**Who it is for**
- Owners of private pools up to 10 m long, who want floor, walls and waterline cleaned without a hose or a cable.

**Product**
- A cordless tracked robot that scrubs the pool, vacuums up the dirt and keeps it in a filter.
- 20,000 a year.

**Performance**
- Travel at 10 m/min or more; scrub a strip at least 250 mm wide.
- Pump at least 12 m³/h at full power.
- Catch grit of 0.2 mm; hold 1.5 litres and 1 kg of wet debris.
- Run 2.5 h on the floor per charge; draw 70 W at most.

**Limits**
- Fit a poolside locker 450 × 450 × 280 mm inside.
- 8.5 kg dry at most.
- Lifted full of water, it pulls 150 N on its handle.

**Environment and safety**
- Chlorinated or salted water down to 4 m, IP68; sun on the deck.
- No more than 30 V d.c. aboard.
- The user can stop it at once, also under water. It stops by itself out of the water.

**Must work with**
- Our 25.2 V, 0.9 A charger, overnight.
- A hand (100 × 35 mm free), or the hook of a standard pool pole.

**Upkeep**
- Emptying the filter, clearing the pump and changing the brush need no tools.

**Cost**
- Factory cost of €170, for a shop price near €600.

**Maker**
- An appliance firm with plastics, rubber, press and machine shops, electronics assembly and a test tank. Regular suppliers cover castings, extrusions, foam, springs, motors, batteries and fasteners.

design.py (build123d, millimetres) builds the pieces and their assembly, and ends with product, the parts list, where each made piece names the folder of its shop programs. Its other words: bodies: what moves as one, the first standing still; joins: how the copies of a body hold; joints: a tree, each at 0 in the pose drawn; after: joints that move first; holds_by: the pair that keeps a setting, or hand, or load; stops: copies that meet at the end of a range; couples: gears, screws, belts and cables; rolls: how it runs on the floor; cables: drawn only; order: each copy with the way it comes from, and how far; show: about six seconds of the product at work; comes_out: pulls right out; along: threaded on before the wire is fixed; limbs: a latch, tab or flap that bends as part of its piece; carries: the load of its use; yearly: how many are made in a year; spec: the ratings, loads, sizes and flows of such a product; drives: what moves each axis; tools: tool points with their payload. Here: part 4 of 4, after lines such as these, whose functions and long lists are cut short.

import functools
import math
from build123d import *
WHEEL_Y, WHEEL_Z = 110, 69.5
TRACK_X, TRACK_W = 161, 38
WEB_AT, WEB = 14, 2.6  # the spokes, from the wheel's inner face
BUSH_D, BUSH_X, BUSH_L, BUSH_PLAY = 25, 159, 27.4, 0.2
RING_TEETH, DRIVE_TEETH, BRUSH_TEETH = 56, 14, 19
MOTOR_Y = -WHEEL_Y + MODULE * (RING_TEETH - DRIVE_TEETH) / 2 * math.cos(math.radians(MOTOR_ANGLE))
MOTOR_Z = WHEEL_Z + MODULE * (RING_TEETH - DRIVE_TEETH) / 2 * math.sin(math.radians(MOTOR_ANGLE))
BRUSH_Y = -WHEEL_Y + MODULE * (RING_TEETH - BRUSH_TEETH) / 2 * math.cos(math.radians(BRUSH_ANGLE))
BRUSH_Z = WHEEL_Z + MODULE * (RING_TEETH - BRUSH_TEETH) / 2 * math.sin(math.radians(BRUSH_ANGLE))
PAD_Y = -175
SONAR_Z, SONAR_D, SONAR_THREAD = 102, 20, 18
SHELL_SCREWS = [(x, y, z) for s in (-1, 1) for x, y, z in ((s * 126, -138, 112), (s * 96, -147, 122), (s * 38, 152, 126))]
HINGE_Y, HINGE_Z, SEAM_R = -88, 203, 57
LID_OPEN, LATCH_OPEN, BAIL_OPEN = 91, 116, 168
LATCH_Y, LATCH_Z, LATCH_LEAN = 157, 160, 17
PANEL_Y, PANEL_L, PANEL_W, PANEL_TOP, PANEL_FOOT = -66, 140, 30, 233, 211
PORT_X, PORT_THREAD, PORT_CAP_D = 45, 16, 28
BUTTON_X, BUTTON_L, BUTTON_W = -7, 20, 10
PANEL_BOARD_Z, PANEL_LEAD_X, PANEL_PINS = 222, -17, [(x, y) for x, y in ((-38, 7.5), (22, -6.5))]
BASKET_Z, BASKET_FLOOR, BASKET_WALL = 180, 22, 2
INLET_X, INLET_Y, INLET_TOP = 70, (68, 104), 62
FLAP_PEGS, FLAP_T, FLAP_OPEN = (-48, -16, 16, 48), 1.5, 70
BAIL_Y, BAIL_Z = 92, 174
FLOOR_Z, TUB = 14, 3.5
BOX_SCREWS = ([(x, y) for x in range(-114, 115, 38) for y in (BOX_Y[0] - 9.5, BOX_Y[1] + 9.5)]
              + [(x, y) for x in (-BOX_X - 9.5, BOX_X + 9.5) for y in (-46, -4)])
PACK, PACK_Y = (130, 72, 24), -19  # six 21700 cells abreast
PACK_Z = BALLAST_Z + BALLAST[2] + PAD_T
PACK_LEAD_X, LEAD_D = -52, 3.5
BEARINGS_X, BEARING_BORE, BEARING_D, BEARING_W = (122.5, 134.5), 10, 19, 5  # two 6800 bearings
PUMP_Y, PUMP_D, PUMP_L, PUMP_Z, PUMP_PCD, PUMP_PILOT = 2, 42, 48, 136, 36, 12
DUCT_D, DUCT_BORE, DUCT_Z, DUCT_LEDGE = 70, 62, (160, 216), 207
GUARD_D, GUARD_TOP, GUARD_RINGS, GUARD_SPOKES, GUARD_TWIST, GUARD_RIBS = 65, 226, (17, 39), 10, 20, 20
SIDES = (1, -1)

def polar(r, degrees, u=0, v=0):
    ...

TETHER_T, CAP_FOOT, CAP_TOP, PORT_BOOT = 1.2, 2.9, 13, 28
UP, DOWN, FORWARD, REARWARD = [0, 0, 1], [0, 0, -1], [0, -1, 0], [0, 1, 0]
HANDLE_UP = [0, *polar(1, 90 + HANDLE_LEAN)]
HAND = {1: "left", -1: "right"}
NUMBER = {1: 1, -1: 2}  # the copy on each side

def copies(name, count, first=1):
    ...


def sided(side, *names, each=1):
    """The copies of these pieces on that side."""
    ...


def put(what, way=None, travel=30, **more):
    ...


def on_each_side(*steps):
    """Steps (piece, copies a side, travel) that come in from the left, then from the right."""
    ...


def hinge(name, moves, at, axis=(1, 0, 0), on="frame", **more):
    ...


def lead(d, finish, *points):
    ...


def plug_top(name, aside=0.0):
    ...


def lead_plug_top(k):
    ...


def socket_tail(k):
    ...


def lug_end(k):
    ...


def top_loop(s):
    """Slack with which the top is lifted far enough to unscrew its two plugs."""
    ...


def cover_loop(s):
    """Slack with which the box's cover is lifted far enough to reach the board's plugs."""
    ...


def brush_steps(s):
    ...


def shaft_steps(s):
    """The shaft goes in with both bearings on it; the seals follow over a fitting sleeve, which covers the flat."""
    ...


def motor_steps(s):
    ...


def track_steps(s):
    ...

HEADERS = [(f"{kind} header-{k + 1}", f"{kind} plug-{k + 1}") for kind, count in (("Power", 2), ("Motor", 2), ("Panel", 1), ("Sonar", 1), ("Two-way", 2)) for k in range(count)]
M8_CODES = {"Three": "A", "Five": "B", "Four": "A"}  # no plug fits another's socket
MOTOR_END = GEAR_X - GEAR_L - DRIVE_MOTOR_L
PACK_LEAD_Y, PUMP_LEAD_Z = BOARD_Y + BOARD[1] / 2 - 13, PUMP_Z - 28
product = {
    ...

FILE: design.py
    "joins": [
        # Pins are knurled, seals have a rubber coat, a mat is stretched 2% over its tube, a pivot bush is a hexagon, and bearings and brush bushes are shut in.
        *[[a, b, "press"] for s in SIDES for a, b in (
            *((inner, *sided(s, "Output shaft")) for inner in sided(s, "Bearing inner ring", each=2)), sided(s, "Pivot bush") + sided(s, "Brush hub", each=2)[:1], (f"{HAND[s].title()} brush mat-1", *sided(s, "Brush tube")))],
        *[[copy, "Dry box-1", "press"] for name in ("Bearing outer ring", "Drive seal") for copy in copies(name, 4)],
        *[[copy, holder, "press"] for name, holder in (("Pump seal", "Seal housing-1"), ("Brush bush", "Chassis-1"), ("Hinge pin", "Deck-1"), ("Bail pin", "Basket-1")) for copy in copies(name, 2)],
        ["Brush pin-1", "Brush support-1", "press"], ["Latch pin-1", "Latch-1", "press"],
        ["Inlet flap-1", "Basket-1", "press"], *[[flap, "Chassis-1", "press"] for flap in copies("Drain flap", 2)],  # stretched over their pegs and kept by the clips
        *[[hub, *sided(s, "Brush tube"), "glue"] for s in SIDES for hub in sided(s, "Brush hub", each=2)],
        *[[mesh, "Basket-1", "overmould"] for mesh in copies("Long mesh", 2) + copies("Side mesh", 2)],
        *[[clip, "Chassis-1", "clamp"] for clip in copies("Drain flap clip", 6)], *[[clip, "Basket-1", "clamp"] for clip in copies("Inlet flap clip", 4)],
        *[[tape, "Chassis-1", "glue"] for tape in copies("Side tape", 2)],
        ["Lid seal-1", "Basket-1", "press"], ["Outlet seal-1", "Lid-1", "glue"], *[[pad, "Battery pack-1", "glue"] for pad in copies("Battery pad", 4)],
        ["Potting-1", "Panel tray-1", "glue"], ["Potting-1", "Panel board-1", "glue"],
        *[[header, "Main board-1", "solder"] for header, _ in HEADERS], *[[plug, header, "press"] for header, plug in HEADERS],  # a plug is kept by its friction lock or latch
    ],
    "joints": [
        *[hinge(f"{HAND[s]} {name}", f"{HAND[s]} {body}", (s * x, y, z)) for s in SIDES for name, body, x, y, z in (
            ("track", "front wheel", TRACK_X + WEB_AT, -WHEEL_Y, WHEEL_Z), ("idler", "rear wheel", TRACK_X + WEB_AT, WHEEL_Y, WHEEL_Z),
            ("shaft", "shaft", BEARINGS_X[1], MOTOR_Y, MOTOR_Z), ("brush", "brush", BUSH_X, BRUSH_Y, BRUSH_Z))],
        hinge("impeller", "impeller", (0, PUMP_Y, PUMP_Z), UP),
        hinge("latch", "latch", (0, LATCH_Y, LATCH_Z), (-1, 0, 0), range=[0, LATCH_OPEN], holds_by=["Latch-1", "Lid-1"]),
        hinge("lid", "lid", (0, HINGE_Y, HINGE_Z), range=[0, LID_OPEN], after={"latch": LATCH_OPEN}),
        hinge("guard", "guard", (0, PUMP_Y, DUCT_LEDGE), DOWN, range=[0, GUARD_TWIST], holds_by=["Impeller guard-1", "Pump duct-1"],
              after={"latch": LATCH_OPEN, "lid": LID_OPEN}),  # a bayonet: at the end of the twist it lifts out
        {"name": "basket", "type": "slide", "on": "frame", "moves": "basket", "at": [0, BAIL_Y, BASKET_FLOOR], "axis": UP, "range": [0, 220], "comes_out": True,
         "holds_by": "hand", "after": {"latch": LATCH_OPEN, "lid": LID_OPEN}},
        hinge("bail", "bail", (0, BAIL_Y, BAIL_Z), (-1, 0, 0), on="basket", range=[0, BAIL_OPEN], after={"latch": LATCH_OPEN, "lid": LID_OPEN}, holds_by="hand"),
    ],
    "stops": [{"joint": "lid", "at": LID_OPEN, "between": ["Hinge arm-1", "Scoop-1"]}, {"joint": "latch", "at": LATCH_OPEN, "between": ["Latch-1", "Latch hinge-1"]},
              {"joint": "lid", "at": 0, "between": ["Lid-1", "Shell-1"]}, {"joint": "bail", "at": BAIL_OPEN, "between": ["Bail-1", "Basket-1"]}],
    "limbs": [{"name": "button", "of": "Keypad-1", "at": [BUTTON_X, PANEL_Y - BUTTON_W, PANEL_TOP - 2.6], "axis": [-1, 0, 0], "range": [0, 5],
               "box": [[BUTTON_X - BUTTON_L / 2 - 1, PANEL_Y - BUTTON_W, PANEL_BOARD_Z + 4], [BUTTON_X + BUTTON_L / 2 + 1, PANEL_Y + BUTTON_W / 2 + 1, PANEL_TOP + 2]]},
              {"name": "inlet flap", "of": "Inlet flap-1", "at": [0, INLET_Y[0] + 12, INLET_TOP + FLAP_T], "axis": [1, 0, 0], "range": [0, FLAP_OPEN],  # it curls, with 3 mbar under it
               "box": [[-INLET_X - 1, 7, -1], [INLET_X + 1, INLET_Y[1] - INLET_Y[0], FLAP_T + 1]]}],
    "couples": [couple for s in SIDES for couple in (
        {"follows": f"{HAND[s]} shaft", "drive": f"{HAND[s]} track", "ratio": RING_TEETH / DRIVE_TEETH, "between": sided(s, "Drive pinion", "Drive wheel")},
        {"follows": f"{HAND[s]} brush", "drive": f"{HAND[s]} track", "ratio": RING_TEETH / BRUSH_TEETH, "between": sided(s, "Brush pinion", "Drive wheel")},
        {"follows": f"{HAND[s]} idler", "drive": f"{HAND[s]} track", "between": sided(s, "Idler wheel", "Drive wheel"), "belt": f"Track-{NUMBER[s]}"})],
    "drives": [
        *[{"joint": f"{HAND[s]} track", "by": sided(s, "Gearmotor", "Gearmotor shaft"), "rated": 2.9, "peak": 6, "speed": 165} for s in SIDES],  # 0.8 N m x 4 x 0.9; 11.3 m/min
        {"joint": "impeller", "by": ["Pump motor-1", "Pump motor shaft-1"], "rated": 0.12, "peak": 0.17, "speed": 16800},  # its driver gives 2.5 A at most
    ],
    "tools": [{"on": "Basket-1", "at": [0, BAIL_Y, BASKET_FLOOR], "payload_kg": 1}],  # wet debris, an estimate
    # Rails: 22.2 V, 3.2 A at most (3.7 A at 19.2 V), from the pack through a 5 A fuse and the power switch, a transistor; 5 V, 1 A from the main board's step-down converter; 3.3 V, 0.3 A from a regulator on each board.
    # Pump motor: sensorless three-phase driver, 1.8 A, three cores. Left and right gearmotor: a three-phase driver each, 0.93 A, limited to 2 A, eight cores of 0.14 mm2 with the Hall sensors; the controller holds the tracks to 11.3 m/min.
    # Sonar: 5 V and a serial line, four cores. Panel (lights, radio): the same, and a fifth core for the button. Electrodes: an analogue input; dry, they stop all three motors.
    # The button turns the power switch on, and the controller holds it on until the run ends, at 19.2 V at the latest; off, the pack gives a few microamps.
    # Any press, also under water, clears a flip-flop that shuts down all three drivers without the controller. The pack's protection board cuts the supply on a fault.
    # Charging socket: 25.2 V, 0.9 A, through a fuse, a diode and a transistor, which the controller turns on only while the pack's thermistor reads 0 to 45 C.
    "cables": [
        lead(4, "red rubber", ((PACK_LEAD_X, PACK_LEAD_Y, PACK_Z + PACK[2]), UP), ((PACK_LEAD_X, PACK_LEAD_Y, plug_top("battery")[2]), UP),
             (((PACK_LEAD_X + plug_top("battery")[0]) / 2, (PACK_LEAD_Y + plug_top("battery")[1]) / 2, plug_top("battery")[2] + 15.6), (-2, -1, 0)), (plug_top("battery"), DOWN)),
        lead(LEAD_D, "black rubber", ((0.4 - PUMP_D / 2, PUMP_Y, PUMP_LEAD_Z), (-1, 0, 0)), ((-36, -13, PUMP_LEAD_Z), FORWARD), ((-21, -28, PUMP_LEAD_Z), (1, 0, 0)),
             ((8, -27, PUMP_LEAD_Z), (1, 0.2, 0)), ((32, -11, PUMP_LEAD_Z - 1), (1, 1, -0.2)), (plug_top("pump"), DOWN)),
        *[lead(LEAD_D, "black rubber", ((s * MOTOR_END, MOTOR_Y + 8, MOTOR_Z + 10), (-s, 0, 0)), ((s * (MOTOR_END - 12), MOTOR_Y + 23, MOTOR_Z + 13), REARWARD),
               ((s * (MOTOR_END + 2), MOTOR_Y + 39, MOTOR_Z + 13), (s, 0.4, 0)), (plug_top(f"{HAND[s]} motor"), DOWN)) for s in SIDES],
        lead(LEAD_D, "black rubber", ((PORT_X, PANEL_Y, PANEL_TOP - PORT_BOOT), DOWN), *top_loop(1), lead_plug_top(0)),
        lead(LEAD_D, "grey rubber", ((PANEL_LEAD_X, PANEL_Y, PANEL_BOARD_Z), DOWN), ((PANEL_LEAD_X, PANEL_Y, PANEL_FOOT), DOWN), *top_loop(-1), lead_plug_top(1)),
        lead(LEAD_D, "grey rubber", ((0, PAD_Y + 22, SONAR_Z), REARWARD), ((0, -139, 116), UP), ((0, -139, 155), UP), ((0, -123, 171), REARWARD), ((0, -88, 171), REARWARD), lead_plug_top(2)),
        *[lead(2.4, "grey rubber", socket_tail(k), *cover_loop(s), (plug_top(name), DOWN)) for k, s, name in ((0, 1, "charging"), (1, -1, "panel"))],
        lead(2.4, "grey rubber", socket_tail(2), ((0, -78, 76), DOWN), ((0, -68.5, 66), REARWARD), ((0, -59, 76), UP), ((0, -59, 90), UP), ((0, -50.5, 98.5), REARWARD), ((0, -42, 90), DOWN), (plug_top("sonar"), DOWN)),
        # The electrodes' wires lie in loops, so that they too let the box's cover lift 75.
        lead(1.6, "yellow rubber", lug_end(0), ((62, -19, 105), (-1, 0, -0.4)), ((54, -11, 99), (0, 1, -0.4)), ((64, -3, 95), (1, 0, 0)), ((92, -2, 94), (1, 0, 0)), ((100, 7, 94), REARWARD),
             ((90, 16, 96), (-1, 0, 0)), ((80, 15, 96), (-1, 0, 0)), (plug_top("electrodes", -1.25), DOWN)),
        lead(1.6, "yellow rubber", lug_end(1), ((102, -26, 107), FORWARD), ((102, -35, 97), DOWN), ((104, -25, 88), REARWARD), ((111, 4, 88), REARWARD),
             ((101, 14, 89), (-1, 0, 0)), ((81, 14, 92), (-1, 0, 0)), (plug_top("electrodes", 1.25), DOWN)),
    ],
    "order": [
        put("Chassis-1"),
        {"group": "nose", "steps": [put("Nose frame-1"), put("Sonar-1", FORWARD), put("Sonar nut-1", REARWARD)]},
        put("@nose", FORWARD, 70), put(copies("Nose screw", 4), REARWARD, 15),
        put(copies("Drain flap", 2), REARWARD), put(copies("Drain flap clip", 6), REARWARD),
        {"group": "dry box", "steps": [
            put("Dry box-1"),
            *[step for s in SIDES for step in shaft_steps(s)],
            put("Ballast-1", UP, 100),
            {"group": "battery", "steps": [put("Battery pack-1"), put(copies("Battery pad", 2), DOWN), put(copies("Battery pad", 2, 3), UP)]},
            put("@battery", UP, 90), put("Battery clamp-1", UP, 60), put(copies("Clamp screw", 2), UP, 60),
            *[step for s in SIDES for step in motor_steps(s)],
            {"group": "main board", "steps": [put("Main board-1"), put([header for header, _ in HEADERS], UP, 15)]},
            put("@main board", UP, 50), put(copies("Board screw", 4), UP, 50), put([plug for _, plug in HEADERS], UP, 40), put("Box gasket-1", UP, 10),
            {"group": "box cover", "steps": [
                put("Box cover-1"), put(copies("Electrode seal", 2), UP), put(copies("Electrode", 2), UP), put(copies("Electrode washer", 2), DOWN),
                put(copies("Electrode nut", 2), DOWN), put(copies("Electrode lug", 2), DOWN), put(copies("Electrode nut", 2, 3), DOWN),
                put([f"{pins}-pin socket-1" for pins in M8_CODES], UP), put(copies("Box socket nut", 3), DOWN, 15),
                {"group": "seal housing", "steps": [put("Seal housing-1"), put("Pump seal-1", UP), put("Pump seal-2", UP), put("Housing seal-1", UP)]},
                put("@seal housing", DOWN, 60),
                {"group": "pump motor", "steps": [put(["Pump motor-1", "Pump motor shaft-1"]), put("Pump plate-1", UP, 60), put(copies("Pump motor screw", 4), UP, 60)]},
                put("@pump motor", DOWN, 90), put(copies("Plate screw", 2), DOWN, 60)]},
            put("@box cover", UP, 40), put(copies("Box screw", len(BOX_SCREWS)), UP), put("Port seal-1", UP), put("Port screw-1", UP),
            put("Impeller-1", UP), put("End washer-3", UP), put("End screw-3", UP), put("Pump duct-1", UP, 70), put(copies("Duct screw", 2), UP, 90)]},
        put("@dry box", UP, 110), put(copies("Box foot screw", 4), DOWN, 45),
        *on_each_side(("Slot cover", 1, 30), ("Drive pinion", 1, 25), ("End washer", 1, 10), ("End screw", 1, 20)), put(copies("Side tape", 2), UP, 70),
        put("Nose float-1", UP, 60), put(copies("Float washer", 2), UP, 80), put(copies("Float screw", 2), UP, 90),
        put([f"{pins}-pin plug-1" for pins in M8_CODES], UP, 20),  # two of them hang on the top's leads, and go in while it is held above the chassis
        put("Impeller guard-1", UP, 20, turn={"at": [0, PUMP_Y, 0], "axis": UP, "angle": -GUARD_TWIST}),
        {"group": "basket", "steps": [
            put(copies("Long mesh", 2) + copies("Side mesh", 2)), put("Basket-1", DOWN, 170), put("Lid seal-1", UP, 10),  # the basket is moulded round the meshes
            put("Inlet flap-1", UP, 130), put(copies("Inlet flap clip", 4), UP, 130), put("Bail-1", FORWARD, 60), *on_each_side(("Bail pin", 1, 15))]},
        put("@basket", UP, 220),
        {"group": "top", "steps": [
            put("Shell-1"),
            {"group": "deck", "steps": [put("Deck-1"), put(copies("Hinge arm", 2), UP, 80), *on_each_side(("Hinge pin", 1, 40))]},
            put("@deck", path=[[0, 0, 1], [0, 25, 0], [0, 0, 110]]), put(copies("Deck screw", 4), UP, 50),
            {"group": "panel", "steps": [
                put("Control panel-1"), put(["Charging socket-1", "Charging cap-1", "Cap tether-1"], UP), put("Socket nut-1", DOWN),
                {"group": "tray", "steps": [put("Panel tray-1"), put("Panel board-1", UP), put("Potting-1", in_place="poured")]}, put("Keypad-1", DOWN), put("@tray", DOWN, 40)]},
            {"group": "scoop", "steps": [put("Scoop-1"), put("@panel", DOWN, 50), put(copies("Panel screw", 2), DOWN)]},
            put("@scoop", UP, 90), put(copies("Scoop screw", 2), DOWN),
            {"group": "handle", "steps": [put("Handle arch-1"), put("Grip liner-1", [-v for v in HANDLE_UP], 90), put(copies("Liner screw", 2), [-v for v in HANDLE_UP])]},
            put("@handle", HANDLE_UP, 90), put(copies("Handle screw", 4), [-v for v in HANDLE_UP]),
            {"group": "lid", "steps": [put("Lid-1"), put("Outlet seal-1", DOWN, 60)]}, put("@lid", UP, 90), put(copies("Lid screw", 4), DOWN, 15),
            {"group": "latch", "steps": [put("Latch hinge-1"), put("Latch-1", [0, *polar(1, LATCH_LEAN)]), put("Latch pin-1", (1, 0, 0), 60)]},
            put("@latch", [0, *polar(1, LATCH_LEAN)], 40), put(copies("Latch hinge screw", 2), DOWN, 15)]},
        put("@top", UP, 170), put(copies("Shell screw", len(SHELL_SCREWS)), DOWN, 130),
        put("Rear grille-1", REARWARD, 60), put(copies("Grille screw", 2), REARWARD), put(copies("Tongue screw", 2), DOWN, 70),
        {"group": "brushes", "steps": [put("Brush support-1"), put("Brush pin-1", (1, 0, 0)), *[step for s in SIDES for step in (brush_steps(s), put(f"@{HAND[s]} brush", (s, 0, 0), 20))]]},
        put("@brushes", DOWN, 90), put(copies("Support screw", 2), DOWN, 15),
        *on_each_side(("Brush bush", 1, 30), ("Brush pinion", 1, 50), ("Brush screw", 1, 65), ("Wheel bush", 2, 20)),
        *[step for s in SIDES for step in track_steps(s)],
        *on_each_side(("Wheel cap", 2, 30), ("Wheel screw", 2, 50), ("Float", 1, 55), ("Side cover", 1, 40), ("Side cover screw", 4, 55)),
        put(["Left brush mat-1", "Right brush mat-1"], in_place="wound"),
    ],
    "rolls": {"along": FORWARD, "wheels": [[f"{HAND[s]} track", *sided(s, "Drive wheel")] for s in SIDES]},  # the wheels run inside the tracks, which bear on the floor
    "show": [
        {"move": {"button": 5}, "seconds": 0.2},
        {"move": {"button": 0, "inlet flap": FLAP_OPEN}, "seconds": 0.2},
        {"move": {"roll": 400, "impeller": 2880}, "seconds": 2.2, "steady": True},
        {"move": {"inlet flap": 0, "latch": LATCH_OPEN}, "seconds": 0.6},
        {"move": {"lid": LID_OPEN}, "seconds": 1},
        {"move": {"bail": 90}, "seconds": 0.6},
        {"move": {"basket": 200}, "seconds": 1.4},
    ],
    "carries": [{"on": ["Handle arch-1"], "newtons": 150, "way": UP}],  # lifted out of the pool, full of water
    # 70 W is the most that it takes, on a wall. On the floor the pump runs at 2400 rpm (13 cubic metres an hour, 25 W), each track takes 3.7 W and the boards 1.3 W:
    # 34 W, for which 90% of the pack's 100 Wh last 2.6 h.
    "spec": {"size": [400, 370, 250], "grams": 7500, "volts": 22.2, "watts": 70, "run_hours": 2.5,
             "ip": 68, "loads": [{"in": "Dry box-1", "bar": 0.4}],
             "flows": [{"of": "water", "bar": 0.03, "in": [0, sum(INLET_Y) / 2, FLOOR_Z + 2], "out": [0, PUMP_Y + 25, DUCT_Z[1] - 12], "open": {"inlet flap": FLAP_OPEN}, "bore": 25}]},
}
